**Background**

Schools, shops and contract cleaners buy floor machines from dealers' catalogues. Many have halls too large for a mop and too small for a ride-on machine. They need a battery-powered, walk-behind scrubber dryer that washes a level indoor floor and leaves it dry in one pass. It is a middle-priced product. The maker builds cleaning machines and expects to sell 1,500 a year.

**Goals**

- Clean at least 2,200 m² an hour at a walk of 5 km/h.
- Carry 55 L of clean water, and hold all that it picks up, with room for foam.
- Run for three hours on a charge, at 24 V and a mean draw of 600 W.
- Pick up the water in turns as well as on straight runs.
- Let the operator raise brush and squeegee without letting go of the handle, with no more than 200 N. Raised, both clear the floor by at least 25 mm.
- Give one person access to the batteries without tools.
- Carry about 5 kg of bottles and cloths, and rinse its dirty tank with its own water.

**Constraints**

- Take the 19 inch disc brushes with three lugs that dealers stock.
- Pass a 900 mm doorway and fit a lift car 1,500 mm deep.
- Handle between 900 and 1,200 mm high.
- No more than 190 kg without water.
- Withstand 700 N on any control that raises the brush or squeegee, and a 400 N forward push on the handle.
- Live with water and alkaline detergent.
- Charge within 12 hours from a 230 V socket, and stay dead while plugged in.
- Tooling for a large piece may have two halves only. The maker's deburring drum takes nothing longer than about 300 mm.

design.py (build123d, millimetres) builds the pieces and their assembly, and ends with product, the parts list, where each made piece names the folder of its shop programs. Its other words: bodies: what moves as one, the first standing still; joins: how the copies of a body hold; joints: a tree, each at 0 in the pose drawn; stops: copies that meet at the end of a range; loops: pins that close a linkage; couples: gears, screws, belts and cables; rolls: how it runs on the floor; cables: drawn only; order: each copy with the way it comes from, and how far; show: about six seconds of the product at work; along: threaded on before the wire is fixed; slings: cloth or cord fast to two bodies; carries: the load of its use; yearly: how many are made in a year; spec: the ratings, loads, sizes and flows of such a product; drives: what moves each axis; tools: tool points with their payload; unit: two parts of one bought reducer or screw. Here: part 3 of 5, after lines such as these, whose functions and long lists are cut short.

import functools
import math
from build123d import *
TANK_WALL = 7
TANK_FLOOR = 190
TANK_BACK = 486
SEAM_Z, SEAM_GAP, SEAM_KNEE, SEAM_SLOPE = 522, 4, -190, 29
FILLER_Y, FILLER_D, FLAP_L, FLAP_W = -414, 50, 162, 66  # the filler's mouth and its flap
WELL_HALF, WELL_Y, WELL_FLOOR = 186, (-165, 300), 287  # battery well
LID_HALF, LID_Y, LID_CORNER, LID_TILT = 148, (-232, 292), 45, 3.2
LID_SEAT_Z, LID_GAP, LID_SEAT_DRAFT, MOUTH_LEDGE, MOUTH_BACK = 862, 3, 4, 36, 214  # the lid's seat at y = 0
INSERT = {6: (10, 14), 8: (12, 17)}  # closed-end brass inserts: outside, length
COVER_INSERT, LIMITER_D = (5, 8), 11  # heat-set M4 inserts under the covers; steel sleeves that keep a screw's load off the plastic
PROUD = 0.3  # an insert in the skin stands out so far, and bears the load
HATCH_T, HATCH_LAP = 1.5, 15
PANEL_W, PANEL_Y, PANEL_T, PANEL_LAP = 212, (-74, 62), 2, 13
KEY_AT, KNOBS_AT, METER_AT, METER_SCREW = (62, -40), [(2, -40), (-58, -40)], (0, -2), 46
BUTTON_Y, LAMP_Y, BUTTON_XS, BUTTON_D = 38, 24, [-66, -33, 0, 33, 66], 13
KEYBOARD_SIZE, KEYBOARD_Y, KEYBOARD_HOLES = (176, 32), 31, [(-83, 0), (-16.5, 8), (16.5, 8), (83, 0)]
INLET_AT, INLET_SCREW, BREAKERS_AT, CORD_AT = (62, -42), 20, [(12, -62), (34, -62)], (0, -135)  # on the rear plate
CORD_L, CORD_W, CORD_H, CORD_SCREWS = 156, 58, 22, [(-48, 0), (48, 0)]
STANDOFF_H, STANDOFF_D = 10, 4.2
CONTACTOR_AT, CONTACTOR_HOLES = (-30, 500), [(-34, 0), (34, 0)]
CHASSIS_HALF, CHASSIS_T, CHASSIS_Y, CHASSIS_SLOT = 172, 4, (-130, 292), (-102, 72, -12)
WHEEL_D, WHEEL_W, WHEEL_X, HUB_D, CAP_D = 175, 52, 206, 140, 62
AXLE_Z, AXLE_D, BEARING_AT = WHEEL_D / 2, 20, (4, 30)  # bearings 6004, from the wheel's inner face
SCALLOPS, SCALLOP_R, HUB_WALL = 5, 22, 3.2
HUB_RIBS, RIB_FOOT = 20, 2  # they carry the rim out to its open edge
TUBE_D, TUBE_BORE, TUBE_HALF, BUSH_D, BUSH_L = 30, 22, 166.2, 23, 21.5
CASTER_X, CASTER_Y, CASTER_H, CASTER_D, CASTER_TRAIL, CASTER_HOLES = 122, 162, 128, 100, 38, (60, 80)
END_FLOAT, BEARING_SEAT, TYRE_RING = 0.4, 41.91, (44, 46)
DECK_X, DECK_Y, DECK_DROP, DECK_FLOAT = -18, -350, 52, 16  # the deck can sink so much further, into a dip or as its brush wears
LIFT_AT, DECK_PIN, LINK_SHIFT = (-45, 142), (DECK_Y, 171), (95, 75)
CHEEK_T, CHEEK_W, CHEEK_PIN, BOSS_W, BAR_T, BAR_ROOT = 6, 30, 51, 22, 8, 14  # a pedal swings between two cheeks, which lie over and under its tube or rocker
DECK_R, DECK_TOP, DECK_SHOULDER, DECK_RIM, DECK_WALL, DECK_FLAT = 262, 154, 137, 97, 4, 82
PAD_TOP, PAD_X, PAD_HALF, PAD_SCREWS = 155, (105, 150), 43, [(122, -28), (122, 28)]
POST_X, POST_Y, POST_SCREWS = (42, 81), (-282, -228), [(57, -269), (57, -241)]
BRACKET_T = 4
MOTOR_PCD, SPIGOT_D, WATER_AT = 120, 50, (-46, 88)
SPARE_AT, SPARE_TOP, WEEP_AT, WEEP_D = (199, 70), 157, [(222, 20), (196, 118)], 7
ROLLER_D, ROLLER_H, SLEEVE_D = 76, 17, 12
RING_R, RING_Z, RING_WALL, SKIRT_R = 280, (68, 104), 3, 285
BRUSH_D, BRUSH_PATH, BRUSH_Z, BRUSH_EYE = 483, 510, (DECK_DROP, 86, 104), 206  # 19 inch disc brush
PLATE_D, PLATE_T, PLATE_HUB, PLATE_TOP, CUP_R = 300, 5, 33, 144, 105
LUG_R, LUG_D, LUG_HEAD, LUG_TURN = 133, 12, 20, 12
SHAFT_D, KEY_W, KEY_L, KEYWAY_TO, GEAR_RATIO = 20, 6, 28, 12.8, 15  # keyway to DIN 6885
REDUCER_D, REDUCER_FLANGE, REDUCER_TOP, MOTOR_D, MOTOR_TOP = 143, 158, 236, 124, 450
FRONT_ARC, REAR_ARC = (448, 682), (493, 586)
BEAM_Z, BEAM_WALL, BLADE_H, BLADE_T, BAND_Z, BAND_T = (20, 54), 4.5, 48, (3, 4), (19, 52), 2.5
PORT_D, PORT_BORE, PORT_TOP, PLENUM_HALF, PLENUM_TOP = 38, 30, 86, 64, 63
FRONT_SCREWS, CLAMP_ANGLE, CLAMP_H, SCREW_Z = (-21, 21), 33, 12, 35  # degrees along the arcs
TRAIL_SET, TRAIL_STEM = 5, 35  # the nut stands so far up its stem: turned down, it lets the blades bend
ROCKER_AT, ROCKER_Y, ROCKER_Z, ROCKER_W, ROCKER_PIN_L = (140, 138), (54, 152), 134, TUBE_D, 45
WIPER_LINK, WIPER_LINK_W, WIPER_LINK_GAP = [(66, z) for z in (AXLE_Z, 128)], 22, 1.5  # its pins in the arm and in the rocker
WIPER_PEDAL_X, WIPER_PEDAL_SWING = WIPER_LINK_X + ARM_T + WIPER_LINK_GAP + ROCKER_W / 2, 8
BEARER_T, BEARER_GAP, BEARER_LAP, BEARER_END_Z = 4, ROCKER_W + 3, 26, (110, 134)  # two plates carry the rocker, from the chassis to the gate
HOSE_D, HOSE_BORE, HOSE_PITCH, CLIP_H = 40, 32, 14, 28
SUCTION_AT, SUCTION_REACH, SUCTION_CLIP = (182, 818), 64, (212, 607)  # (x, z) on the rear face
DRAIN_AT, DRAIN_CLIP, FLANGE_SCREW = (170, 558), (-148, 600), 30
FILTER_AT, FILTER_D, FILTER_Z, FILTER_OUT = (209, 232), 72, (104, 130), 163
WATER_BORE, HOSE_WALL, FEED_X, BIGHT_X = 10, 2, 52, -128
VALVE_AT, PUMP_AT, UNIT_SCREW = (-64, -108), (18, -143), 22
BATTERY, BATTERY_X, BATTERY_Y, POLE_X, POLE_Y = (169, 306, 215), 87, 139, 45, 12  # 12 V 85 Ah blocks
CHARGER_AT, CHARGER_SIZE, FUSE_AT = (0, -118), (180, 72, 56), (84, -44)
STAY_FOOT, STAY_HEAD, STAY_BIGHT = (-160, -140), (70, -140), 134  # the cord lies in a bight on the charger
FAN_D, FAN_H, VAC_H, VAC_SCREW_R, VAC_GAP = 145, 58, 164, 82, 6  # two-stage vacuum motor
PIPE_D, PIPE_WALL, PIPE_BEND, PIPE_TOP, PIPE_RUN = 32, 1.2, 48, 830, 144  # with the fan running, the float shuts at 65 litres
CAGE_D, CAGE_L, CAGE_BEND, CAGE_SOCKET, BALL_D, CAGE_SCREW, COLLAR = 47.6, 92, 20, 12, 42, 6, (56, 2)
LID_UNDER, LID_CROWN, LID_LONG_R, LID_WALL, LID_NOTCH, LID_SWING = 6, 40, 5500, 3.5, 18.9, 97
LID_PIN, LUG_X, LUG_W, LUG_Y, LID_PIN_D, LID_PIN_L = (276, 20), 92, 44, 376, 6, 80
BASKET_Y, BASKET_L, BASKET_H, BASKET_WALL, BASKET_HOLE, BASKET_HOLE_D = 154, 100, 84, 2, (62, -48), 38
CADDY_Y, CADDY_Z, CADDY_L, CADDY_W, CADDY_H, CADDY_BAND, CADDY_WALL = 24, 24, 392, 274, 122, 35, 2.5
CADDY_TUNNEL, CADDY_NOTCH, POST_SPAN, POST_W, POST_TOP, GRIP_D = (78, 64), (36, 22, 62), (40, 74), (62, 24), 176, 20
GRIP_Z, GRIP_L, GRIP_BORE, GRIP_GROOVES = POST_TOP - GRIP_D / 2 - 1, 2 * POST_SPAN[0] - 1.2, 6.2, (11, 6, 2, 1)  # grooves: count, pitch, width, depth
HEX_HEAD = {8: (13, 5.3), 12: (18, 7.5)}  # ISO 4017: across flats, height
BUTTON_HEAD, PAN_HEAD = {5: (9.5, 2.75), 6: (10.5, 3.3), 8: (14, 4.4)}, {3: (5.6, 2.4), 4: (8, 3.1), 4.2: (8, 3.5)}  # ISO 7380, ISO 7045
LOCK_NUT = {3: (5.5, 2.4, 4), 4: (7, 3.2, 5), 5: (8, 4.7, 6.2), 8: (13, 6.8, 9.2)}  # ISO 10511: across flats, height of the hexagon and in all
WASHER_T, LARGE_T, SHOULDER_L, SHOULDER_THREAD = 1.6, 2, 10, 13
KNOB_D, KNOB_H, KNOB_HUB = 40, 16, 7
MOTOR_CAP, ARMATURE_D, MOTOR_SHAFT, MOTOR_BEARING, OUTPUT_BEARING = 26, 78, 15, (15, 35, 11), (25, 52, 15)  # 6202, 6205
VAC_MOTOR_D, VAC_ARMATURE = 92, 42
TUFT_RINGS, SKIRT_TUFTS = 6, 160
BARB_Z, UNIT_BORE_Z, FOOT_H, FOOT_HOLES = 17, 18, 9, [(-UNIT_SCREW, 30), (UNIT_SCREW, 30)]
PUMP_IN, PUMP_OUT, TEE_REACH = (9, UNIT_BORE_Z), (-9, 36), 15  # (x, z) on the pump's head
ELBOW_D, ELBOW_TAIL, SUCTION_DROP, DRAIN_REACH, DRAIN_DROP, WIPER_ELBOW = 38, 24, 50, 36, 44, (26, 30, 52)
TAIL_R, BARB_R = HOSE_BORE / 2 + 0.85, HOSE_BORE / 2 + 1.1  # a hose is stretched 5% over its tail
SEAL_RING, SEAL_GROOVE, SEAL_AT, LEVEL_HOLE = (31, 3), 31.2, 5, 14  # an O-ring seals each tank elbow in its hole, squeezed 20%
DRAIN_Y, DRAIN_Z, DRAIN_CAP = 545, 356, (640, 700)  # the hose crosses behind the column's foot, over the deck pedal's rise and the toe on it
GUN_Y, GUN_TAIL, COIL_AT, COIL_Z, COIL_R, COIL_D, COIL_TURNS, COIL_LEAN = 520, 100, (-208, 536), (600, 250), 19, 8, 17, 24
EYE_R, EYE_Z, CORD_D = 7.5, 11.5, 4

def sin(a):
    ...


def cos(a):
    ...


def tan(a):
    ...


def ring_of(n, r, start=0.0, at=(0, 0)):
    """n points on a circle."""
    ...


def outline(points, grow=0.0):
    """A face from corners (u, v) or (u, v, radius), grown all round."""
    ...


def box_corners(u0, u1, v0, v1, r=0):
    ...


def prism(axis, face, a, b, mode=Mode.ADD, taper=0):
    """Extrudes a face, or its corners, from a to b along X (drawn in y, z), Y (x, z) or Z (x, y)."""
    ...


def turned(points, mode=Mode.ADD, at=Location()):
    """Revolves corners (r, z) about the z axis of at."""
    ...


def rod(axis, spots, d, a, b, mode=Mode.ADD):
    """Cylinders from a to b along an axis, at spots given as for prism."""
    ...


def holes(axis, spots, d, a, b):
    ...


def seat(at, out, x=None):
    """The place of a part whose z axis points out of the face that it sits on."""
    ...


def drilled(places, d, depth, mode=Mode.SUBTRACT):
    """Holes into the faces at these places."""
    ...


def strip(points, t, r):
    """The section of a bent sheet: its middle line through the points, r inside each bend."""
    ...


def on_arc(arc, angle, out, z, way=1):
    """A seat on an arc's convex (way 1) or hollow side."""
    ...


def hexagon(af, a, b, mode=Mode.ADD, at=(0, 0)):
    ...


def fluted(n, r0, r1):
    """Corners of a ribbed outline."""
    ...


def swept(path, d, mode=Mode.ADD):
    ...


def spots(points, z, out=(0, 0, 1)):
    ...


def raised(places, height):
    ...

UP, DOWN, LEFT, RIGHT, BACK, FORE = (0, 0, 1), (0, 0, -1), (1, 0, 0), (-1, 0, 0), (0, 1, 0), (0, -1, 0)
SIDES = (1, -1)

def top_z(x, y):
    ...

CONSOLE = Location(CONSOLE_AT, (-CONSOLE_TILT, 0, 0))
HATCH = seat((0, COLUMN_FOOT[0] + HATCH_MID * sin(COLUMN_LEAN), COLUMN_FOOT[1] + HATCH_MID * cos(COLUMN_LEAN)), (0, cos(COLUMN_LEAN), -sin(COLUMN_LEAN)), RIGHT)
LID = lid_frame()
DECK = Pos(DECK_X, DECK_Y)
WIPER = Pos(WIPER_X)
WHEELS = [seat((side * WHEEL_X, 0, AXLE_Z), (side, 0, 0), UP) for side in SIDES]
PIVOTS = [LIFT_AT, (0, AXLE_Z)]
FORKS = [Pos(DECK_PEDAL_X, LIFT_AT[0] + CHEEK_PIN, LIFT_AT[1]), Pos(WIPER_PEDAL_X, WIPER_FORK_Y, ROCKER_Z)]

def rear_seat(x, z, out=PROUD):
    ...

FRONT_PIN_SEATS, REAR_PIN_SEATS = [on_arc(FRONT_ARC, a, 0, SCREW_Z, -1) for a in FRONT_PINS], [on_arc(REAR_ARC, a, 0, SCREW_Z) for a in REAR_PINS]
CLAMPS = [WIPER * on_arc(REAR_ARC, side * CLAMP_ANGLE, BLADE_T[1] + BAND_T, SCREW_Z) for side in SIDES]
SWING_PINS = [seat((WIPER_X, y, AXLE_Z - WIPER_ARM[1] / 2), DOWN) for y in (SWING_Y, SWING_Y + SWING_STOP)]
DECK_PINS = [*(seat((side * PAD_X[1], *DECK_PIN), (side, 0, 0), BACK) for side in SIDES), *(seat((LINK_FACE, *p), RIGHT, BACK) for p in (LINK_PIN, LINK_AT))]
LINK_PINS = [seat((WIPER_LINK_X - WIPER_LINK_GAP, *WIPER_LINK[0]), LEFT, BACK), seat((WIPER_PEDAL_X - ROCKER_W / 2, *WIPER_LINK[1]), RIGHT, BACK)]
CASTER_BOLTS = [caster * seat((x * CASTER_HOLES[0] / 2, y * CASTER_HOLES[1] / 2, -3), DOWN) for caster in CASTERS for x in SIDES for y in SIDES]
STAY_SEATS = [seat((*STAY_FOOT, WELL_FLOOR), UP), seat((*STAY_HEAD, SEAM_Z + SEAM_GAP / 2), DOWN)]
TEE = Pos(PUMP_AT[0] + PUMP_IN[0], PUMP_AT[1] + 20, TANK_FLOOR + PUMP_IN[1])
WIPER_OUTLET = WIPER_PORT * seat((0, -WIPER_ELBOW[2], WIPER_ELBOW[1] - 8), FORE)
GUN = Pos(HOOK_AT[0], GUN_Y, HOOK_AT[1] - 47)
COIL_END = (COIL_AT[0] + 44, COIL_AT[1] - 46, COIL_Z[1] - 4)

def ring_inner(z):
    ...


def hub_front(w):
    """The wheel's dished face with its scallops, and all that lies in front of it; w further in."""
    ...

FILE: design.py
def hub_moulding():
    rim, top, (b0, b1), (r0, r1) = HUB_D / 2, WHEEL_W - 1, BEARING_AT, TYRE_RING
    with BuildPart() as hub:
        turned([(0, 1), (rim - 0.5, 1), (rim, r0), (rim + 1.5, r0), (rim + 1.4, r1), (rim + 0.6, r1), (rim + 0.5, top), (0, top)])
        with BuildPart(mode=Mode.SUBTRACT):
            turned([(25, 0), (rim - HUB_WALL, 0), (rim - HUB_WALL - 0.7, top - 1), (25.6, top - 1)])
            add(hub_front(HUB_WALL), mode=Mode.SUBTRACT)
            for a in range(0, 360, 360 // HUB_RIBS):
                add(Solid.make_loft([Wire.make_polygon([Rot(0, 0, a) * Vertex(r, side * (0.7 + z / 90), z) for r, z in ((22, RIB_FOOT), (rim, RIB_FOOT), (rim, top), (22, top))]) for side in SIDES]), mode=Mode.SUBTRACT)
        add(hub_front(0), mode=Mode.SUBTRACT)
        turned([(0, top - 8), (25, top - 8), (25, top - 4.2), (24.3, top - 3), (0, top - 3)])
        turned([(0, 0), (20.6, 0), (20.4, b0 + 11.6), (19.5, b0 + 11.6), (19.3, b1 + 0.4), (20.4, b1 + 0.4), (20.6, top), (0, top)], Mode.SUBTRACT)
    return hub.part


def bearing_seats():
    """The hub's two ends: the face's height, the way in, and the depth of the 6004's shoulder."""
    return [(1, 1, BEARING_AT[0] + 11), (WHEEL_W - 4, -1, WHEEL_W - 4 - BEARING_AT[1])]


def make_wheel_hub():
    r = BEARING_SEAT / 2
    with BuildPart() as hub:
        add(hub_moulding())
        for face, way, deep in bearing_seats():
            turned([(0, face), (r + 0.6, face), (r, face + way), (r, face + way * deep), (0, face + way * deep)], Mode.SUBTRACT)
    return hub.part


def make_tyre():
    # Stretched on, with its groove over the hub's ring
    rim, (r0, r1) = HUB_D / 2, TYRE_RING
    with BuildPart() as tyre:
        turned([(rim - 1.5, 0), (WHEEL_D / 2, 0, 6), (WHEEL_D / 2, WHEEL_W, 5), (rim + 0.5, WHEEL_W), (rim - 0.2, r1 + 1.2), (rim + 0.6, r1), (rim + 0.6, r0), (rim - 1, r0 - 0.2)])
    return tyre.part


def make_wheel_cap():
    z0, r = WHEEL_W - 8, CAP_D / 2
    with BuildPart() as cap:
        turned([(24.7, z0), (r, z0), (r - 0.3, z0 + 3.4, 2), (r - 11, z0 + 8.4, 40), (0, z0 + 9.4), (0, z0 + 7), (r - 11.5, z0 + 6.2, 20), (24.3, z0 + 4.3), (24.6, z0 + 2), (24.4, z0 + 1.2)])  # a bead grips the hub
    return cap.part


def make_wall_roller():
    r, h = ROLLER_D / 2, ROLLER_H
    with BuildPart() as roller:
        turned([(SLEEVE_D / 2 + 0.2, 0), (11, 0), (11.4, h - 6, 1.5), (r - 7.6, h - 6, 2), (r - 7, 0), (r, 0, 5), (r, h, 7), (14, h), (13, h - 0.6), (SLEEVE_D / 2 + 0.2, h - 0.6)])
    return roller.part


def caddy_cores(w):
    """What the core leaves hollow from below: the tunnel, the notches and the two posts, grown by w."""
    roof, (wide, narrow), (notch, slit, high) = CADDY_H - CADDY_BAND, CADDY_TUNNEL, CADDY_NOTCH
    block = lambda x, y0, y1, z, r=3: outline(box_corners(-x / 2, x / 2, y0, y1, r), w).outer_wire().moved(Pos(0, 0, z))
    with BuildPart() as cores:
        prism("Y", outline([(-wide / 2, -5), (wide / 2, -5), (narrow / 2, roof - 2, 3), (-narrow / 2, roof - 2, 3)], w), -CADDY_L, CADDY_L)
        prism("X", outline([(-notch / 2, -5), (notch / 2, -5), (slit / 2, high, 4), (-slit / 2, high, 4)], w), -CADDY_W, CADDY_W)
        for side in SIDES:
            foot, head = sorted((side * (POST_SPAN[0] - 1), side * (POST_SPAN[1] + 4))), sorted((side * (POST_SPAN[0] + 3), side * (POST_SPAN[0] + 19)))
            add(Solid.make_loft([block(POST_W[0] - 2 * CADDY_WALL - 1, *foot, roof - 6), block(POST_W[1] - 2 * CADDY_WALL, *head, POST_TOP - CADDY_WALL + w)], ruled=True))
    return cores.part


def caddy_moulding():
    w, step = CADDY_WALL, CADDY_H - CADDY_BAND
    plan = lambda grow: outline(box_corners(-CADDY_W / 2, CADDY_W / 2, -CADDY_L / 2, CADDY_L / 2, 16), grow)
    with BuildPart() as caddy:
        prism("Z", plan(-2.6), step, 0, taper=1.2)
        prism("Z", plan(-1), CADDY_H, step, taper=1)
        prism("Z", plan(0.6), CADDY_H, CADDY_H - 2, taper=2)
        prism("Z", plan(-2.6 - w), step + 2, w, Mode.SUBTRACT, 1.2)
        prism("Z", plan(-1 - w), CADDY_H, step + 2, Mode.SUBTRACT, 1)
        with BuildPart():
            prism("Z", plan(-3.4), step + 1.5, 0, taper=1.2)
            prism("Z", box_corners(-50, 50, -100, 100), step - 10, POST_TOP + 1)
            add(caddy_cores(w), mode=Mode.INTERSECT)
        add(caddy_cores(0), mode=Mode.SUBTRACT)
    return caddy.part


def make_caddy():
    with BuildPart() as caddy:
        add(caddy_moulding())
        holes("Y", [(0, GRIP_Z)], 6, -POST_SPAN[1], POST_SPAN[1])
    return caddy.part


def basket_slots():
    return [box_corners(x - 2, x + 2, side * 19 - 15, side * 19 + 15, 1.5) for x in range(-90, 91, 12) for side in SIDES if x]


def basket_plan(grow):
    half = LID_HALF - MOUTH_LEDGE - 2
    return outline(box_corners(-half, half, -BASKET_L / 2, BASKET_L / 2, 20), grow)


def make_debris_tray():
    plan, w = basket_plan, BASKET_WALL
    with BuildPart() as tray:
        prism("Z", plan(0), 0, -BASKET_H, taper=3)
        prism("Z", plan(9), 0, w, taper=3)
        prism("Z", plan(-w + 0.1), w, w - BASKET_H, Mode.SUBTRACT, 3)
        for slot in basket_slots():
            prism("Z", slot, -BASKET_H - 1, w + 1 - BASKET_H, Mode.SUBTRACT)
        holes("Y", [BASKET_HOLE], BASKET_HOLE_D, BASKET_L / 2 - 10, BASKET_L / 2 + 1)
    return tray.part


def lug_outline():
    (y, z), top = LID_PIN, LID_CROWN - 4
    tank = lambda v: (LID.inverse() * Pos(LUG_X, v, top_z(LUG_X - LUG_W / 2, v) + 0.22)).position.Z
    rim = LID_Y[1] + LID_GAP
    return outline([(y - 10, z - 10, 9), (rim - 6, z - 10, 2), (rim - 6, tank(rim - 6), 6), (LUG_Y, tank(LUG_Y), 0.5), (LUG_Y, tank(LUG_Y) + 7, 4), (y - 10, top + 2, 9)])


def make_hinge_lug():
    # Welded to the tank, whose mould can't free it
    with BuildPart() as lug:
        prism("X", lug_outline(), -LUG_W / 2, LUG_W / 2)
        holes("X", [LID_PIN], LID_PIN_D, -LUG_W, LUG_W)
    return lug.part


def make_cord_holder():
    with BuildPart() as holder:
        for grow, z0, z1, taper, mode in ((0, CORD_H, CORD_H - 3, 3, Mode.ADD), (-14, CORD_H - 3, 0, 2, Mode.ADD), (-17, CORD_H, 3, 2, Mode.SUBTRACT)):
            prism("Z", outline(box_corners(-CORD_L / 2, CORD_L / 2, -CORD_W / 2, CORD_W / 2, CORD_W / 2 - 0.5), grow), z0, z1, mode, taper)
        for at in CORD_SCREWS:
            turned([(0, 2), (4.4, 2), (4, 14), (0, 14)], at=Pos(*at))
        holes("Z", CORD_SCREWS, 3.3, -1, 12.4)
    return holder.part


def make_filler_cap():
    r, deep = FILLER_D / 2, TANK_WALL + 4
    with BuildPart() as cap:
        prism("Z", box_corners(-FLAP_L / 2, FLAP_L / 2, -FLAP_W / 2, FLAP_W / 2, FLAP_W / 2 - 0.01), 0, 5, taper=10)
        turned([(0, 0), (r + 0.7, 0), (r + 0.5, 3 - deep), (r - 0.8, -deep), (0, -deep)])
        turned([(0, 1), (r - 4.6, 1), (r - 4, -deep), (0, -deep)], Mode.SUBTRACT)
        holes("Z", [(0, 0)], 2, 0, 6)  # vent
    return cap.part


def make_key_mat():
    with BuildPart() as mat:
        prism("Z", box_corners(BUTTON_XS[0] - 11, BUTTON_XS[-1] + 11, -10, 10, 3), -1, 0)
        for x in BUTTON_XS:
            turned([(0, -2.6), (2, -2.6), (2.2, -0.5), (BUTTON_D / 2, -0.5), (BUTTON_D / 2 - 0.2, PANEL_T + 1, 0.8), (0, PANEL_T + 1.2)], at=Pos(x))
        for x in (-74, -49.5, 49.5, 74):  # feet that stand on the board
            turned([(0, PANEL_T - STANDOFF_H), (1.8, PANEL_T - STANDOFF_H), (2.1, -0.5), (0, -0.5)], at=Pos(x, 5))
        holes("Z", [(x, KEYBOARD_Y + y - BUTTON_Y) for x, y in KEYBOARD_HOLES[1:3]], STANDOFF_D + 1, -2, 1)
    return mat.part


# ---------------------------------------------------------------- standard parts
def shank(d, length, top=0):
    tip = min(0.12 * d, 0.6)
    turned([(0, top), (d / 2, top), (d / 2, tip - length), (d / 2 - tip, -length), (0, -length)])


def nut_blank(af, h):
    hexagon(af, 0, h)
    turned([(0, 0), (af / 2, 0), (0.62 * af, 0.1 * af), (0.62 * af, h - 0.1 * af), (af / 2, h), (0, h)] if h > 0.21 * af else box_corners(0, af, 0, h), Mode.INTERSECT)


@functools.cache
def hex_bolt(d, length):
    with BuildPart() as bolt:
        nut_blank(*HEX_HEAD[d])
        shank(d, length)
    return bolt.part


@functools.cache
def button_screw(d, length):
    head, h = BUTTON_HEAD[d]
    with BuildPart() as screw:
        turned([(0, 0), (head / 2, 0), (head / 2, 0.2 * h), (0.36 * head, 0.8 * h, 0.3 * head), (0.2 * head, h), (0, h)])
        hexagon(0.62 * d, 0.3 * h, h, Mode.SUBTRACT)
        shank(d, length)
    return screw.part


@functools.cache
def pan_screw(d, length, point=0):
    head, h = PAN_HEAD[d]
    with BuildPart() as screw:
        turned([(0, 0), (head / 2, 0), (head / 2, h, 0.55 * h), (0, h)])
        for u, v in ((0.25 * head, 0.06 * head), (0.06 * head, 0.25 * head)):
            prism("Z", box_corners(-u, u, -v, v), 0.45 * h, h, Mode.SUBTRACT)
        turned([(0, 0), (d / 2, 0), (d / 2, point - length), (0.4, -length), (0, -length)]) if point else shank(d, length)
    return screw.part


def make_tapping_screw():
    return pan_screw(4.2, 13, 3.4)


def make_sunk_screw():
    with BuildPart() as screw:
        turned([(0, 0), (3.36, 0), (1.5, -1.86), (0, -1.86)])
        shank(3, 10)
        hexagon(2, -1.3, 0, Mode.SUBTRACT)
    return screw.part


@functools.cache
def shoulder_screw(length):
    with BuildPart() as screw:
        turned([(0, 0), (4.99, 0), (4.99, length), (8, length), (8, length + 6.4), (7.4, length + 7), (0, length + 7)])
        hexagon(5, length + 3, length + 7, Mode.SUBTRACT)
        shank(8, SHOULDER_THREAD)
    return screw.part


@functools.cache
def stud(length):
    with BuildPart() as bar:
        shank(8, length)
    return bar.part


@functools.cache
def grooved_pin(d, length):
    # Drawn without its grooves, whose ridges grip the hole
    with BuildPart() as pin:
        turned([(0, 0), (d / 2 - 0.3, 0), (d / 2, -0.3), (d / 2, 1 - length), (d / 2 - 0.3, -length), (0, -length)])
    return pin.part


def clinch_stud(d, length):
    with BuildPart() as bar:
        turned([(0, 0), (d / 2, 0), (d / 2, length - 0.12 * d), (0.38 * d, length), (0, length)])
    return bar.part


@functools.cache
def lock_nut(d):
    af, h, top = LOCK_NUT[d]
    with BuildPart() as nut:
        nut_blank(af, h)
        turned([(0, h), (0.47 * af, h), (0.4 * af, top), (0, top)])
        Hole(d / 2)
    return nut.part


def plain_nut(d, af, h):
    with BuildPart() as nut:
        nut_blank(af, h)
        Hole(d / 2)
    return nut.part


def make_dome_nut():
    with BuildPart() as nut:
        nut_blank(13, 6.4)
        turned([(0, 6.4), (6.15, 6.4), (6.15, 16, 6.1), (0, 16)])
        holes("Z", [(0, 0)], 8, -1, 9.6)
    return nut.part


@functools.cache
def washer(inner, outer, t):
    with BuildPart() as ring:
        turned(box_corners(inner / 2, outer / 2, 0, t))
    return ring.part


def make_outer_ring():
    with BuildPart() as ring:
        add(washer(27.6, 42, 12))
        chamfer(ring.edges().filter_by(GeomType.CIRCLE).group_by(SortBy.RADIUS)[-1], 0.3)
    return ring.part


def make_o_ring():
    with BuildPart() as ring:
        Torus(sum(SEAL_RING) / 2, SEAL_RING[1] / 2)
    return ring.part


def make_e_clip():
    with BuildPart() as clip:
        turned(box_corners(3.5, 7, 0, 0.9))
        prism("Z", [(0, -2.9), (4, -2.9), (8, -3.6), (8, 3.6), (4, 2.9), (0, 2.9)], -1, 2, Mode.SUBTRACT)
    return clip.part


def insert(d):
    outer, length = INSERT[d]
    with BuildPart() as bush:
        turned([(d / 2, 0), (outer / 2, 0), (outer / 2, 0.8 - length), (outer / 2 - 0.8, -length), (0, -length), (0, 1.5 - length), (d / 2, 1.5 - length)])
    return bush.part


def make_cover_insert():
    with BuildPart() as bush:
        turned(box_corners(2, COVER_INSERT[0] / 2, -COVER_INSERT[1], 0))
    return bush.part


def flanged_bush(bore, outer, length, flange, t):
    with BuildPart() as bush:
        turned([(bore / 2, t), (flange / 2, t), (flange / 2, 0), (outer / 2, 0), (outer / 2, t + 0.8 - length), (outer / 2 - 0.45, t - length), (bore / 2, t - length)])
    return bush.part


def make_key():
    with BuildPart() as key:
        with BuildSketch(Plane.YZ.offset(SHAFT_D / 2 - 3.5)):
            SlotOverall(KEY_L, KEY_W - 0.02, 90)  # h9
        extrude(amount=KEY_W)
    return key.part


def star_knob(d, thread, stud_l=0):
    with BuildPart() as knob:
        lobes = [(r * d * cos(a + turn), r * d * sin(a + turn), blend * d) for a in range(0, 360, 72) for turn, r, blend in ((-9, 0.5, 0.05), (9, 0.5, 0.05), (36, 0.19, 0.12))]
        prism("Z", lobes, KNOB_HUB, KNOB_H)
        turned([(0, 0), (thread, 0), (thread + 1, KNOB_HUB), (0, KNOB_HUB)])
        shank(thread, stud_l) if stud_l else Hole(thread / 2)
    return knob.part


def grommet(hole, bore, wall):
    with BuildPart() as ring:
        turned([(bore / 2, 2), (hole / 2 + 3, 2, 1), (hole / 2 + 3, 0), (hole / 2, 0), (hole / 2, -wall), (hole / 2 + 2, -wall), (hole / 2, -wall - 2.5), (bore / 2, -wall - 2.5)])
    return ring.part


# ---------------------------------------------------------------- casters; they trail toward +y
def caster_fork(top, race, inside, t, trail, axle_z, axle):
    with BuildPart() as fork:
        prism("Y", strip([(-(inside + t) / 2, axle_z - 20), (-(inside + t) / 2, top - t / 2), ((inside + t) / 2, top - t / 2), ((inside + t) / 2, axle_z - 20)], t, t), -race, 2 * race)
        prism("X", [(-race / 2, top), (-race / 2, top - 8), (trail - 0.6 * axle, axle_z - 1.5 * axle, 1.1 * axle), (trail + 1.6 * axle, axle_z - 0.9 * axle, 1.1 * axle), (race / 2, top - 8), (race / 2, top)], -race, race, Mode.INTERSECT)
        turned([(0, top), (race / 2, top), (0.46 * race, top + 2 * t), (0, top + 2 * t)])
        holes("Z", [(0, 0)], 12.2, top - 2 * t, 0)
        rod("X", [(trail, axle_z)], axle, -inside / 2 - t, inside / 2 + t)
        for side in SIDES:
            prism("X", ring_of(6, 0.9 * axle, 0, (trail, axle_z)), side * (inside / 2 + t), side * (inside / 2 + t + 0.6 * axle))
    return fork.part


def caster_wheel(d, w, inside, axle):
    half = [(axle / 2 + 0.1, inside / 2 - 0.2), (axle + 1, inside / 2 - 0.2), (axle + 1, 0.2 * w), (0.33 * d, 0.2 * w), (0.34 * d, 0.46 * w), (0.38 * d, 0.46 * w), (0.38 * d, w / 2), (d / 2, w / 2, 0.18 * w)]
    with BuildPart() as wheel:
        turned(half + [(p[0], -p[1], *p[2:]) for p in half[::-1]], at=Rot(0, 90, 0))
    return wheel.part


def make_caster_plate():
    with BuildPart() as plate:
        prism("Z", box_corners(-42.5, 42.5, -50, 50, 7.5), -3, 0)
        holes("Z", [(x * CASTER_HOLES[0] / 2, y * CASTER_HOLES[1] / 2) for x in SIDES for y in SIDES], 9, -4, 1)
        turned([(0, -3), (23, -3), (29.4, -7.8), (6, -7.8), (6, -15.7), (9, -15.7), (6, -18.7), (0, -18.7)])
    return plate.part


def make_trail_head():
    with BuildPart() as head:
        turned([(0, 0), (17, 0, 1.5), (17, -3), (6, -3), (6, -9.4), (8.5, -9.4), (8.5, -11.4), (0, -11.4)])
        turned([(0, 0), (4, 0), (4, TRAIL_STEM - 0.6), (3.4, TRAIL_STEM), (0, TRAIL_STEM)])
    return head.part


# ---------------------------------------------------------------- brush gearmotor, about the brush axis
def make_reducer_housing():
    z0, z1, r, bore = DECK_TOP, REDUCER_TOP, REDUCER_D / 2, OUTPUT_BEARING[1] / 2
    with BuildPart() as housing:
        turned([(20, z0 - 4), (SPIGOT_D / 2 - 0.6, z0 - 4), (SPIGOT_D / 2 - 0.05, z0 - 3.4), (SPIGOT_D / 2 - 0.05, z0), (REDUCER_FLANGE / 2, z0), (REDUCER_FLANGE / 2, z0 + 7, 1.5), (r, z0 + 7, 2), (r, z1, 3),
                (r - 16, z1), (r - 16, z0 + 44), (bore, z0 + 44), (bore, z0 + 4), (20, z0 + 4)])
        holes("Z", ring_of(4, MOTOR_PCD / 2, 45), 8, z0 - 1, z0 + 20)
    return housing.part


def make_reducer_output():
    z0, z1, top, r = BRUSH_Z[2] + 0.5, DECK_TOP + 45, REDUCER_TOP - 3, REDUCER_D / 2 - 17
    with BuildPart() as output:
        turned([(0, z0 + 22), (4, z0 + 22), (4, z0), (SHAFT_D / 2 - 1, z0), (SHAFT_D / 2 - 0.01, z0 + 1), (SHAFT_D / 2 - 0.01, PLATE_TOP), (12.47, PLATE_TOP), (12.47, z1), (r - 6, z1), (r - 6, z1 + 8), (0, z1 + 8)])
        rod("Z", ring_of(3, (r + 6) / 2 + 0.3), r - 6, z1 + 8, top)  # the planets
        with Locations((0, 0, (z0 + PLATE_TOP) / 2)):
            add(make_key(), mode=Mode.SUBTRACT)
    return output.part


def make_brush_stator():
    z0, z1, r, bore = REDUCER_TOP, MOTOR_TOP, MOTOR_D / 2, MOTOR_BEARING[1] / 2
    with BuildPart() as stator:
        turned([(9, z0), (r + 4, z0), (r + 4, z0 + 14), (r, z0 + 14), (r, z1 - MOTOR_CAP), (r + 1, z1 - MOTOR_CAP), (r + 1, z1, 8), (0, z1), (0, z1 - 5), (bore, z1 - 5), (bore, z1 - 17), (r - 6, z1 - 17),
                (r - 6, z1 - 62), (ARMATURE_D / 2 + 1, z1 - 62), (ARMATURE_D / 2 + 1, z0 + 34), (r - 6, z0 + 34), (r - 6, z0 + 14), (bore, z0 + 14), (bore, z0 + 3), (9, z0 + 3)])
        prism("Z", box_corners(-r - 12, 6 - r, -16, 16, 3), z0 + 44, z0 + 76)  # the leads' sealed socket
    return stator.part


def make_brush_rotor():
    z0, z1, r = REDUCER_TOP, MOTOR_TOP, MOTOR_SHAFT / 2 - 0.03
    with BuildPart() as rotor:
        turned([(0, z0 - 27), (6, z0 - 27), (6, z0 - 1), (r, z0 - 1), (r, z0 + 20), (30, z0 + 20, 6), (30, z0 + 36), (ARMATURE_D / 2, z0 + 36), (ARMATURE_D / 2, z1 - 64), (30, z1 - 64), (30, z1 - 50, 6),
                (19, z1 - 50), (19, z1 - 24), (r, z1 - 24), (r, z1 - 6), (0, z1 - 6)])
    return rotor.part


def make_brush_back():
    z0, z1, r = *BRUSH_Z[1:], BRUSH_D / 2
    with BuildPart() as back:
        turned([(BRUSH_EYE / 2, z0), (r, z0), (r, z0 + 9, 3), (PLATE_D / 2 + 8, z1), (BRUSH_EYE / 2, z1)])
        for at in ring_of(3, LUG_R):
            turned([(0, z1), (LUG_D / 2, z1), (LUG_D / 2, z1 + PLATE_T - 0.05), (LUG_HEAD / 2, z1 + PLATE_T - 0.05), (LUG_HEAD / 2 - 1, z1 + PLATE_T + 4), (0, z1 + PLATE_T + 4)], at=Pos(*at))
    return back.part


def make_bristles():
    (z0, z1), r0, r1, flare = BRUSH_Z[:2], LUG_R - 10, BRUSH_D / 2 - 3, (BRUSH_PATH - BRUSH_D) / 2 + 3
    pitch = (r1 - r0 - 7) / (TUFT_RINGS - 1)
    tufts = [p for k in range(TUFT_RINGS) for r, out in [(r0 + k * pitch, flare * (k + 1) / TUFT_RINGS)] for p in ((r, z1 - 1), (r + out - 8, z0), (r + out + 7, z0), (r + 7, z1 - 1))]
    with BuildPart() as bristles:
        turned([(r0, z1), *tufts, (r1, z1)])
    return bristles.part


def make_skirt():
    z0, z1, r = DECK_DROP, RING_Z[0], RING_R - RING_WALL
    level = lambda z, low, high: Wire.make_polygon([(*p, z) for k in range(SKIRT_TUFTS) for p in (ring_of(SKIRT_TUFTS, low)[k], ring_of(SKIRT_TUFTS, high, 180 / SKIRT_TUFTS)[k])])
    with BuildPart() as skirt:
        add(Solid.make_loft([level(z1 - 0.5, r + 0.5, r + 3), level(z0, SKIRT_R - 3.5, SKIRT_R)], ruled=True))
        turned([(0, z1), (r - 3, z1), (SKIRT_R - 5.5, z0 - 0.5), (0, z0 - 0.5)], Mode.SUBTRACT)
        turned([(r - 3.5, z1 - 1), (r, z1 - 1), (r, z1), (ring_inner(z1 + 8), z1 + 8), (r - 3.5, z1 + 8)])
    return skirt.part


# ---------------------------------------------------------------- vacuum motor and float, from the pocket's ceiling
def make_vacuum_stator():
    top, r, m = -VAC_GAP, FAN_D / 2, VAC_MOTOR_D / 2
    low, end = top - FAN_H, top - VAC_H
    with BuildPart() as housing:
        turned([(19, top), (r, top, 6), (r, low, 3), (m, low), (m, end + 12, 6), (22, end + 12), (22, end, 3), (0, end), (0, end + 3), (5.1, end + 3), (5.1, end + 15), (m - 3, end + 15), (m - 3, low - 62), (VAC_ARMATURE / 2 + 0.6, low - 62),
                (VAC_ARMATURE / 2 + 0.6, low - 22), (m - 3, low - 22), (m - 3, low - 8), (5.1, low - 8), (5.1, low + 1), (r - 1, low + 1), (r - 1, top - 1, 5), (19, top - 1)])
        for a in (90, 210, 330):
            extrude(outline([(r - 0.5, -9), (VAC_SCREW_R + 9, -9, 8), (VAC_SCREW_R + 9, 9, 8), (r - 0.5, 9)]).moved(Rot(0, 0, a)), 16, dir=DOWN)
        holes("Z", ring_of(3, VAC_SCREW_R, 90), 6.6, -17, 1)
        drilled([Rot(0, 0, a) * seat((r, 0, low + 12), LEFT) for a in range(0, 360, 30)], 13, 3)  # exhaust ports
        prism("Z", box_corners(m - 2, m + 12, -14, 14, 2), end + 18, end + 40)
    return housing.part


def make_vacuum_rotor():
    top, r = -VAC_GAP, FAN_D / 2 - 8
    low, end = top - FAN_H, top - VAC_H
    with BuildPart() as rotor:
        turned([(0, end + 3.3), (5, end + 3.3), (5, end + 15.3), (12, end + 15.3), (12, low - 62), (VAC_ARMATURE / 2, low - 62), (VAC_ARMATURE / 2, low - 22), (8, low - 22), (8, low - 8.3), (5, low - 8.3), (5, top - 8), (0, top - 8)])
        for z in (low + 8, low + 34):
            rod("Z", [(0, 0)], 2 * r, z, z + 1)
            for a in range(0, 360, 45):
                extrude(outline([(20, 0), (r - 6, 22), (r - 6.4, 23), (19.6, 1)]).moved(Location((0, 0, z), (0, 0, a))), 9, dir=UP)
    return rotor.part

def make_float_cage():
    # Its elbow goes over the standpipe's end; the ball's seat lies close under the elbow
    r, pipe, neck = CAGE_D / 2, PIPE_D / 2 + 0.1, -CAGE_BEND
    with BuildPart() as cage:
        turned([(r, neck), (r, -CAGE_L), (0, -CAGE_L), (0, 2 - CAGE_L), (r - 2.5, 2 - CAGE_L), (r - 2.5, neck - 2), (pipe - 3, neck - 2), (pipe - 3, neck)])
        with Locations(*[Rot(0, 0, a) * Pos(r, 0, -CAGE_L / 2 - 10) for a in range(0, 360, 45)]):
            Box(12, 12, CAGE_L - 36, mode=Mode.SUBTRACT)
        with BuildSketch(Plane.XY.offset(neck)):
            Circle(pipe + 3)
            Circle(pipe - 3, mode=Mode.SUBTRACT)
        revolve(axis=Axis((0, CAGE_BEND, neck), RIGHT), revolution_arc=90)
        rod("Y", [(0, 0)], 2 * (pipe + 3), CAGE_BEND, CAGE_BEND + CAGE_SOCKET)
        holes("Y", [(0, 0)], 2 * pipe, CAGE_BEND, CAGE_BEND + CAGE_SOCKET)
        holes("X", [(CAGE_BEND + CAGE_SCREW, 0)], 4.3, 0, r)
    return cage.part


def make_float_ball():
    with BuildPart() as ball:
        Sphere(BALL_D / 2)
    return ball.part


# ---------------------------------------------------------------- electrical units
def make_battery():
    w, l, h = BATTERY
    with BuildPart() as block:
        prism("Z", box_corners(-w / 2 + 1, w / 2 - 1, -l / 2 + 1, l / 2 - 1, 6), 0, h - 24)
        prism("Z", box_corners(-w / 2, w / 2, -l / 2, l / 2, 7), h - 24, h)
        rod("Z", [(side * POLE_X, POLE_Y - BATTERY_Y) for side in SIDES], 17, h, h + 6)
    return block.part


def footed_box(size, span, hole, foot=3):
    """A housing on two lugs."""
    w, l, h = size
    with BuildPart() as unit:
        prism("Z", box_corners(-w / 2, w / 2, -l / 2, l / 2, 3), 0, h)
        prism("Z", box_corners(-span - 8, span + 8, -10, 10, 4), 0, foot)
        holes("Z", [(-span, 0), (span, 0)], hole, -1, foot + 1)
    return unit.part


def make_charger():
    w, l, h = CHARGER_SIZE
    with BuildPart() as charger:
        add(footed_box(CHARGER_SIZE, w / 2 + 9, 6.6))
        for y in range(-27, 28, 9):
            prism("X", box_corners(y - 2.5, y + 2.5, h - 7, h), -w, w, Mode.SUBTRACT)
    return charger.part


def make_fuse():
    with BuildPart() as holder:
        add(footed_box((48, 26, 24), 32, 6.6))
        rod("Z", [(-16, 0), (16, 0)], 8, 24, 34)
        prism("Y", box_corners(-3.15, 3.15, 17.6, 18.4), -21, -13)  # the tab of the 5 A way
    return holder.part


def make_contactor():
    with BuildPart() as contactor:
        add(footed_box((44, 40, 30), CONTACTOR_HOLES[1][0], 5.5))
        for side in SIDES:  # a main stud and a coil pin at each end
            rod("Y", [(side * 12, 18)], 8, 0, -side * 30)
            rod("Y", [(-side * 12, 18)], 4, 0, -side * 28)
    return contactor.part


def make_key_switch():
    with BuildPart() as head:
        turned([(9.65, 9), (13.5, 9), (15, 7.5), (15, 0), (11, 0), (11, -16), (9.5, -16), (9.5, -34), (0, -34), (0, 2), (9.65, 2)])
        prism("Z", box_corners(-1.5, 1.5, 10.3, 12.7), -1.6, 0)
        for side in SIDES:
            prism("Z", box_corners(side * 5 - 0.4, side * 5 + 0.4, -3.15, 3.15), -42, -34)
    return head.part


def make_switch_key():
    with BuildPart() as key:
        turned([(0, 2), (9.5, 2), (9.5, 9.9), (8.9, 10.5), (0, 10.5)])
        prism("X", [(-4, 10), (4, 10), (4, 22), (12, 22, 6), (12, 42, 7), (-12, 42, 7), (-12, 22, 6), (-4, 22)], -1, 1)
        holes("X", [(0, 37)], 5, -2, 2)
    return key.part


def make_potentiometer():
    with BuildPart() as body:
        turned([(0, -8.5), (8.25, -8.5, 0.8), (8.25, 0), (3.5, 0), (3.5, 7), (3.06, 7), (3.06, -1.5), (0, -1.5)])
        prism("Z", box_corners(-7, 7, 0, 17.5), -3.8, -1.9)
    return body.part


def make_pot_shaft():
    with BuildPart() as spindle:
        rod("Z", [(0, 0)], 6, -1.4, 20)
        prism("Z", box_corners(-4, 4, 1.5, 4), 10, 20, Mode.SUBTRACT)
    return spindle.part


def make_control_knob():
    with BuildPart() as knob:
        turned([(0, 3), (10.5, 3), (10.5, 0), (12.5, 0), (12.5, 3), (11, 4), (0, 4)])
        prism("Z", fluted(12, 9.6, 11), 4, 17)
        prism("Z", box_corners(-2, 2, -12, 12, 1.5), 4, 22)
        with Locations((0, 0, -6)):
            add(make_pot_shaft(), mode=Mode.SUBTRACT)
    return knob.part


def make_battery_meter():
    with BuildPart() as meter:
        prism("Z", box_corners(-40, 40, -14, 14, 2), 0, 3)
        prism("Z", box_corners(-51, 51, -5, 5, 4.5), 0, 2)
        prism("Z", box_corners(-35.6, 35.6, -10.6, 10.6, 1), -22, 0)
        prism("Z", box_corners(-33, 33, -8, 8, 1), 2.4, 3, Mode.SUBTRACT)
        holes("Z", ring_of(2, METER_SCREW), 3.4, -1, 3)
    return meter.part


def make_mains_inlet():
    with BuildPart() as inlet:
        prism("Z", [(-12, -15), (0, -28, 5), (12, -15), (12, 15), (0, 28, 5), (-12, 15)], 0, 3)
        prism("Z", box_corners(-9.8, 9.8, -13.55, 13.55, 2.3), -16, 0)
        prism("Z", [(-8.3, -12.3), (3.3, -12.3), (8.3, -7.3), (8.3, 7.3), (3.3, 12.3), (-8.3, 12.3)], -13.5, 3, Mode.SUBTRACT)
        for x, y in ((-2, -7), (-2, 7), (2, 0)):
            prism("Z", box_corners(x - 2, x + 2, y - 1, y + 1), -24, 1.5)
        for side in SIDES:
            turned([(0, 3), (3.4, 3), (1.7, 1.3), (1.7, 0), (0, 0)], Mode.SUBTRACT, Pos(0, side * INLET_SCREW))
    return inlet.part


def make_breaker():
    with BuildPart() as breaker:
        prism("Z", box_corners(-7.5, 7.5, -15, 15, 1), -28, 0)
        turned([(0, 0), (5, 0), (5, 8), (3.2, 8), (3.2, 12, 0.8), (0, 12)])
        for side in SIDES:
            prism("Z", box_corners(-3.15, 3.15, side * 9 - 0.4, side * 9 + 0.4), -35, -28)
    return breaker.part


# ---------------------------------------------------------------- water and suction fittings
def barb(at, way, length=20, d=WATER_BORE):
    """A hose tail that stands out of a body; it stretches a hose of bore d by 5%, and more on its barbs."""
    r = 1.05 * d / 2
    steps = [p for k in range(3) for p in ((r + 0.45, length - 14 + 4 * k), (r, length - 10 + 4 * k))]
    turned([(0, -3), (r, -3), (r, length - 14), *steps, (d / 2 - 0.5, length), (0, length)], at=seat(at, way))


def unit_foot():
    prism("Z", box_corners(-UNIT_SCREW - 6, UNIT_SCREW + 6, 0, 36, 4), 0, FOOT_H)
    holes("Z", FOOT_HOLES, 5, -1, FOOT_H + 1)


def make_water_valve():
    with BuildPart() as valve:
        unit_foot()
        prism("Z", box_corners(-17, 17, -17, 17, 6), 0, 28)
        prism("Z", box_corners(-14, 14, -14, 18, 3), 28, 56)
        barb((17, 0, UNIT_BORE_Z), LEFT)
        barb((0, -17, UNIT_BORE_Z), FORE)
        holes("X", [(0, UNIT_BORE_Z)], 7, -3, 40)
        holes("Y", [(0, UNIT_BORE_Z)], 7, -40, 3)
    return valve.part


def make_rinse_pump():
    with BuildPart() as pump:
        unit_foot()
        rod("Y", [(0, 24)], 42, -62, -14)
        prism("Y", box_corners(-22, 22, 0, 48, 7), -14, 20)
        barb((PUMP_OUT[0], 20, PUMP_OUT[1]), BACK, d=6)
        holes("Y", [PUMP_OUT], 4, 0, 45)
        holes("Y", [PUMP_IN], 12, 6, 21)
    return pump.part


def make_water_tee():
    """It is screwed into the pump's inlet; its branch feeds the valve."""
    with BuildPart() as tee:
        rod("Y", [(0, 0)], 12, -12, 0)
        prism("Y", box_corners(-7.5, 7.5, -7.5, 7.5, 2), 0, TEE_REACH + 7.5)
        barb((0, TEE_REACH + 7.5, 0), BACK)
        barb((-7.5, TEE_REACH, 0), RIGHT)
        holes("Y", [(0, 0)], 7, -13, 50)
        holes("X", [(TEE_REACH, 0)], 7, -30, 0)
    return tee.part


def make_strainer():
    with BuildPart() as body:
        turned([(8, TANK_FLOOR + TANK_WALL), (12, TANK_FLOOR + TANK_WALL), (12, TANK_FLOOR), (20, TANK_FLOOR), (20, FILTER_Z[1] - 16), (17, FILTER_Z[1] - 16), (17, TANK_FLOOR - 4), (8, TANK_FLOOR - 4)])
        barb((-20, 0, FILTER_OUT), RIGHT, 16)
        holes("X", [(0, FILTER_OUT)], 7, -40, 0)
    return body.part


def make_strainer_cap():
    z0, z1 = FILTER_Z
    with BuildPart() as cap:
        prism("Z", fluted(14, FILTER_D / 2 - 3, FILTER_D / 2), z0 + 4, z1)
        turned([(0, z0), (FILTER_D / 2 - 8, z0), (FILTER_D / 2 - 4, z0 + 4), (0, z0 + 4)])
        holes("Z", [(0, 0)], 40, z0 + 10, z1)
    return cap.part


def make_deck_barb():
    with BuildPart() as elbow:
        nut_blank(17, 8)
        turned([(0, -12), (6, -12), (6, 8), (7.5, 8), (7.5, BARB_Z + 7, 3), (0, BARB_Z + 7)])
        barb((-7, 0, BARB_Z), RIGHT)
        holes("X", [(0, BARB_Z)], 7, -30, 0)
        holes("Z", [(0, 0)], 7, -13, BARB_Z + 3)
    return elbow.part


def make_level_elbow():
    with BuildPart() as elbow:
        turned([(0, -TANK_WALL - 7), (4.4, -TANK_WALL - 7), (5.5, -TANK_WALL - 2.5), (5, -TANK_WALL - 2.5), (5, 2), (7, 2), (7, 19, 3), (0, 19)])
        rod("X", [(0, 11)], 14, 0, 22)
        holes("X", [(0, 11)], 10, 10, 22)
        holes("X", [(0, 11)], 6, 0, 10)
        holes("Z", [(0, 0)], 6, -TANK_WALL - 7, 14)
    return elbow.part


def elbow_path(reach, drop, r):
    with BuildLine(Plane.YZ) as line:
        FilletPolyline((0, 0), (0, reach), (-drop, reach), radius=r)
    return line.wire()


def hose_tail(length):
    """The flank of a barbed tail, from its root."""
    return [(TAIL_R, 0), (TAIL_R, length - 8), (BARB_R, length - 8), (HOSE_BORE / 2 - 0.5, length)]


def tank_elbow(reach, drop, turn):
    path = elbow_path(reach, drop, min(reach, drop) - 13)
    tail = seat((0, -drop, reach), FORE)
    with BuildPart() as elbow:
        swept(path, ELBOW_D)
        extrude(outline([(-26, -14, 30), (0, -FLANGE_SCREW - 17, 8), (26, -14, 30), (26, 14, 30), (0, FLANGE_SCREW + 17, 8), (-26, 14, 30)]).moved(Rot(0, 0, turn)), 4, dir=UP)
        turned([(0, 0), (17.9, 0), (17.9, 2 - SEAL_AT), (SEAL_GROOVE / 2, 2 - SEAL_AT), (SEAL_GROOVE / 2, -2 - SEAL_AT), (17.9, -2 - SEAL_AT), (17.9, -12), *((r, -12 - z) for r, z in hose_tail(18)), (0, -30)])
        turned([(0, -12), (22, -12), (22, 0), *hose_tail(ELBOW_TAIL), (0, ELBOW_TAIL)], at=tail)
        swept(path, 27, Mode.SUBTRACT)
        holes("Z", [(0, 0)], 27, -31, 0)
        holes("Y", [(0, reach)], 27, -drop - ELBOW_TAIL - 1, -drop)
        holes("Z", ring_of(2, FLANGE_SCREW, 90 + turn), 6.6, -1, 5)
    return elbow.part


def make_squeegee_elbow():
    (cuff, reach, drop), r = WIPER_ELBOW, PORT_D / 2
    path = elbow_path(reach - 8, drop, 21)
    with BuildPart() as elbow:
        swept(path, ELBOW_D)
        turned([(r - 1.15, 8 - cuff), (r + 3.5, 8 - cuff), (r + 3.5, 0, 2), (r - 4, 0.5), (r - 4, 0), (r - 1.25, 0)])
        turned([(0, -10), (22, -10), (22, 0), *hose_tail(ELBOW_TAIL), (0, ELBOW_TAIL)], at=seat((0, -drop, reach - 8), FORE))
        swept(path, 27, Mode.SUBTRACT)
        holes("Y", [(0, reach - 8)], 27, -drop - ELBOW_TAIL - 1, -drop)
    return elbow.part


def rounded_path(points, r):
    """Straight runs through the points, with bends of radius r or what there is room for."""
    corners, edges = [Vector(p) for p in points], []
    last = corners[0]
    for a, p, b in zip(corners, corners[1:], corners[2:]):
        u, v = (p - a).normalized(), (b - p).normalized()
        reach = min(r * tan(u.get_angle(v) / 2), (p - last).length - 1, 0.6 * (b - p).length)
        edges += [Edge.make_line(last, p - u * reach), Edge.make_tangent_arc(p - u * reach, u, last := p + v * reach)]
    return Wire([*edges, Edge.make_line(last, corners[-1])])


def ring_planes(path, steps):
    """Planes square to a path that don't twist about it."""
    rings, across = [], Vector(BACK)
    for t in steps:
        way = path % t
        across = (across - way * across.dot(way)).normalized()
        rings.append(Plane(path @ t, x_dir=across, z_dir=way))
    return rings


def ribbed_hose(points, r):
    path = rounded_path(points, r)
    ribs = round(path.length / HOSE_PITCH)
    steps = [((k + f) / ribs, HOSE_D - dip) for k in range(ribs) for f, dip in ((0, 5), (0.3, 0), (0.7, 0))] + [(1, HOSE_D - 5)]
    rings = ring_planes(path, [t for t, d in steps])
    with BuildPart() as hose:
        add(Solid.make_loft([Wire.make_circle(d / 2, plane) for plane, (t, d) in zip(rings, steps)], ruled=True))
        add(Solid.make_loft([Wire.make_circle(HOSE_BORE / 2, plane) for plane in rings[::3]], ruled=True), mode=Mode.SUBTRACT)
    return hose.part


def smooth_hose(points, r, bore=WATER_BORE):
    path = rounded_path([p.position if isinstance(p, Location) else p for p in points], r)
    with BuildPart() as hose:
        with BuildSketch(Plane(path @ 0, z_dir=path % 0)):
            Circle(bore / 2 + HOSE_WALL)
            Circle(bore / 2, mode=Mode.SUBTRACT)
        sweep(path=path)
    return hose.part


def make_feed_hose():
    # From the strainer, through the chassis, to the tee
    x, y = FILTER_AT
    return smooth_hose([(x - 22, y, FILTER_OUT), (x - 50, y, FILTER_OUT), (FEED_X, y + 10, FILTER_OUT), (FEED_X, 90, 180), (TEE.position.X, 10, TEE.position.Z), TEE * Pos(0, TEE_REACH + 10)], 35)


def make_valve_hose():
    return smooth_hose([TEE * Pos(-10, TEE_REACH), (VALVE_AT[0] + 19, VALVE_AT[1], TEE.position.Z)], 50)


def make_deck_hose():
    # Its bight gives the deck its fall
    (x, y), z, end = VALVE_AT, TEE.position.Z, (DECK * Pos(WATER_AT[0] - 9, WATER_AT[1], PAD_TOP + BARB_Z)).position
    return smooth_hose([(x, y - 19, z), (x, -180, z), (BIGHT_X, -196, 176), (BIGHT_X, end.Y, end.Z), end], 30)


def make_inlet_hose():
    # Inside the tank, from the suction elbow into the debris tray
    (x, z), y = BASKET_HOLE, BASKET_Y + BASKET_L / 2
    return smooth_hose([rear_seat(*SUCTION_AT, -13), rear_seat(*SUCTION_AT, -130), LID * Pos(x, y + 80, z), LID * Pos(x, y - 8, z)], 110, HOSE_BORE)


def make_suction_hose():
    top, (x, z), foot = Vector(SUCTION_AT[0], TANK_BACK + PROUD + SUCTION_REACH, SUCTION_AT[1] - SUCTION_DROP), SUCTION_CLIP, WIPER_OUTLET.position
    y = TANK_BACK + PROUD + CLIP_H
    return ribbed_hose([top, top - (0, 0, 44), (x, y, z + 44), (x, y, z - 150), (x + 4, y - 18, 300), (x - 24, y - 46, 150), foot + WIPER_OUTLET.z_axis.direction * 76, foot], 90)


def make_drain_hose():
    top, (x, z), y = Vector(DRAIN_AT[0], TANK_BACK + PROUD + DRAIN_REACH, DRAIN_AT[1] - DRAIN_DROP), DRAIN_CLIP, TANK_BACK + PROUD + CLIP_H
    return ribbed_hose([top, top - (0, 0, 50), (top.X - 8, DRAIN_Y, DRAIN_Z), (x, DRAIN_Y, DRAIN_Z), (x, y, z - 100), (x, y, DRAIN_CAP[0])], 62)


def make_drain_cap():
    h = DRAIN_CAP[1] - DRAIN_CAP[0]
    with BuildPart() as cap:
        turned([(0, -20), *((r, -z) for r, z in hose_tail(20)[::-1]), (21, 0), (21, h - 34), (23, h - 34), (23, h - 22), (21.5, h - 22), (21.5, h - 18), (23, h - 18), (23, h, 3), (0, h), (0, h - 3), (13, h - 3), (13, -17), (0, -17)])
    return cap.part


def make_hose_clip():
    r = HOSE_D / 2
    with BuildPart() as clip:
        rod("Y", [(0, CLIP_H)], HOSE_D + 5, -8, 8)
        prism("Y", box_corners(-10, 10, 0, CLIP_H - r + 4), -8, 8)
        holes("Y", [(0, CLIP_H)], HOSE_D, -9, 9)
        prism("Y", [(-r + 2, CLIP_H), (r - 2, CLIP_H), (r - 2, CLIP_H + 9), (r + 2, CLIP_H + 2 * r), (-r - 2, CLIP_H + 2 * r), (-r + 2, CLIP_H + 9)], -9, 9, Mode.SUBTRACT)
        turned([(0, -1), (3.3, -1), (3.3, 3), (6, 3), (6, 12), (0, 12)], Mode.SUBTRACT)
    return clip.part


def make_rinse_gun():
    with BuildPart() as gun:
        turned([(0, -22), (5, -22), (5, -16), (9, -16, 2), (9, 22, 2), (6, 24), (6, 34), (3, 36), (2.5, 56), (0, 56)], at=seat((0, 0, 9), LEFT))
        turned([(0, 9), (8, 9), (8, -14), (10.5, -22), (10.5, 26 - GUN_TAIL, 3), (7, 24 - GUN_TAIL), (7, 10 - GUN_TAIL), (5.5, 10 - GUN_TAIL), (5.5, -GUN_TAIL), (COIL_D / 2, -GUN_TAIL), (COIL_D / 2, 10 - GUN_TAIL), (0, 10 - GUN_TAIL)])
        prism("X", strip([(0, 14), (0, 26), (17, 22), (15, -20), (20, -56)], 2.5, 4), -4, 4)  # the trigger
    return gun.part


def make_coiled_hose():
    (z0, z1), start = COIL_Z, GUN.position - (0, 0, GUN_TAIL)
    top, foot = Vector(*COIL_AT, z0), Vector(COIL_AT[0], COIL_AT[1] - COIL_LEAN, z1)
    turn = Edge.make_helix((foot - top).length / COIL_TURNS, (foot - top).length / COIL_TURNS, COIL_R).moved(seat(top, foot - top, FORE))
    turns = [turn.moved(Pos((foot - top) * k / COIL_TURNS)) for k in range(COIL_TURNS)]
    tails = [Edge.make_spline([start, turn @ 0], [Vector(DOWN), turn % 0]), Edge.make_spline([turns[-1] @ 1, Vector(COIL_END)], [turn % 1, Vector(LEFT)])]
    skins, ends = [], []
    for path in (Edge.make_line(start + (0, 0, 10), start), tails[0], *turns, tails[1]):
        rings = [Wire.make_circle(COIL_D / 2, plane) for plane in ring_planes(path, [k / 16 for k in range(17)])]
        skins += Solid.make_loft(rings).faces().filter_by(GeomType.PLANE, reverse=True)
        ends += [Face(rings[0]), Face(rings[-1])]
    with BuildPart() as hose:
        add(Solid(Shell([ends[0], *skins, ends[-1]])))
    return hose.part


def make_buffer():
    with BuildPart() as buffer:
        turned([(0, 0), (10, 0), (10, SEAM_GAP, 1), (0, SEAM_GAP)])
        shank(6, 10)
    return buffer.part


def make_stay_eye():
    with BuildPart() as eye:
        turned([(0, 0), (7, 0), (6, 4), (0, 4)])
        with Locations(Location((0, 0, EYE_Z), (0, 90, 0))):
            Torus(EYE_R, 2.5)
        shank(6, 10)
    return eye.part


def make_stay_cord():
    knots = [(place * Pos(0, 0, EYE_Z)).position + (side * EYE_R, 0, 0) for place, side in zip(STAY_SEATS, SIDES)]
    foot, head = [p + (side * 10, 0, 0) for p, side in zip(knots, SIDES)]
    y, top = foot.Y, WELL_FLOOR + CHARGER_SIZE[2] + CORD_D
    with BuildPart() as cord:
        swept(rounded_path([foot, foot + (22, 0, 0), (foot.X + 28, y, top), (STAY_BIGHT, y, top), (STAY_BIGHT, y, top + 50), (head.X - 20, y, top + 110), head - (20, 0, 0), head], 16), CORD_D)
        for p, side in zip(knots, SIDES):
            rod("X", [(p.Y, p.Z)], 2 * CORD_D, p.X + side * 4, p.X + side * 13)
            turned(box_corners(2.5, 2.5 + CORD_D, -1.5, 1.5, 1.2), at=Pos(p))
    return cord.part


# ---------------------------------------------------------------- where the small parts sit
def behind(places, depth):
    """The far face, looking the other way."""
    return [place * Location((0, 0, -depth), (180, 0, 0)) for place in places]


def on(frame, points, z=0):
    return [frame * Pos(*p, z) for p in points]


def shaft_ends(at, half, x=0):
    return [seat((x + side * half, *at), (side, 0, 0), UP) for side in SIDES]


HATCH_FACE, PANEL_FACE = HATCH * Pos(0, 0, HATCH_T), CONSOLE * Pos(0, 0, PANEL_T)
AT = {
    "Pivot bush": [*shaft_ends(PIVOTS[0], TUBE_HALF), *shaft_ends(PIVOTS[1], TUBE_HALF)],
    "Lift shaft washer": shaft_ends(LIFT_AT, CHASSIS_HALF),
    "Pedal cheek": [fork * Pos(0, 0, z) for fork in FORKS for z in (TUBE_D / 2, -TUBE_D / 2 - CHEEK_T)],
    "Pedal washer": raised(FORKS, TUBE_D / 2 + CHEEK_T),
    "Pedal pin": raised(FORKS, -TUBE_D / 2 - CHEEK_T),
    "Rocker bush": shaft_ends(ROCKER_AT, ROCKER_W / 2, WIPER_PEDAL_X),
    "Rocker washer": shaft_ends(ROCKER_AT, BEARER_GAP / 2 + BEARER_T, WIPER_PEDAL_X),
    "Rocker nut": shaft_ends(ROCKER_AT, ROCKER_PIN_L / 2, WIPER_PEDAL_X)[:1],
    "Link bush": behind(LINK_PINS, -WIPER_LINK_GAP),
    "Axle spacer": shaft_ends(PIVOTS[1], CHASSIS_HALF),
    "Wheel bearing": [wheel * Pos(0, 0, z) for wheel in WHEELS for z in BEARING_AT],
    "Axle washer": raised(WHEELS, BEARING_AT[1] + 12 + END_FLOAT),
    "Caster nut": behind(CASTER_BOLTS, 3 + CHASSIS_T),
    "Deck bracket": [Pos(0, DECK_Y, PAD_TOP) * Rot(0, 0, a) for a in (0, 180)],
    "Bracket bolt": spots([(side * x, DECK_Y + y) for side in SIDES for x, y in PAD_SCREWS] + POST_SCREWS, PAD_TOP + BRACKET_T),
    "Motor bolt": [DECK * place for place in spots(ring_of(4, MOTOR_PCD / 2, 45), DECK_TOP - DECK_WALL, DOWN)],
    "Brush washer": [DECK * seat((0, 0, BRUSH_Z[2]), DOWN)],
    "Spare washer": on(DECK, [SPARE_AT], SPARE_TOP),
    "Deck bush": behind(DECK_PINS, -1.5),
    "Deck nut": behind(DECK_PINS, BRACKET_T),
    "Swing washer": raised(SWING_PINS, 0.2),
    "Swing plate washer": raised(SWING_PINS, SHOULDER_L - 2.5),
    "Band screw": [WIPER * on_arc(FRONT_ARC, a, -BLADE_T[0] - BAND_T, SCREW_Z, -1) for a in FRONT_SCREWS],
    "Blade pin": [WIPER * place for seats, t in zip((FRONT_PIN_SEATS, REAR_PIN_SEATS), BLADE_T) for place in raised(seats, t - 0.8)],
    "Band knob": raised(CLAMPS, CLAMP_H),
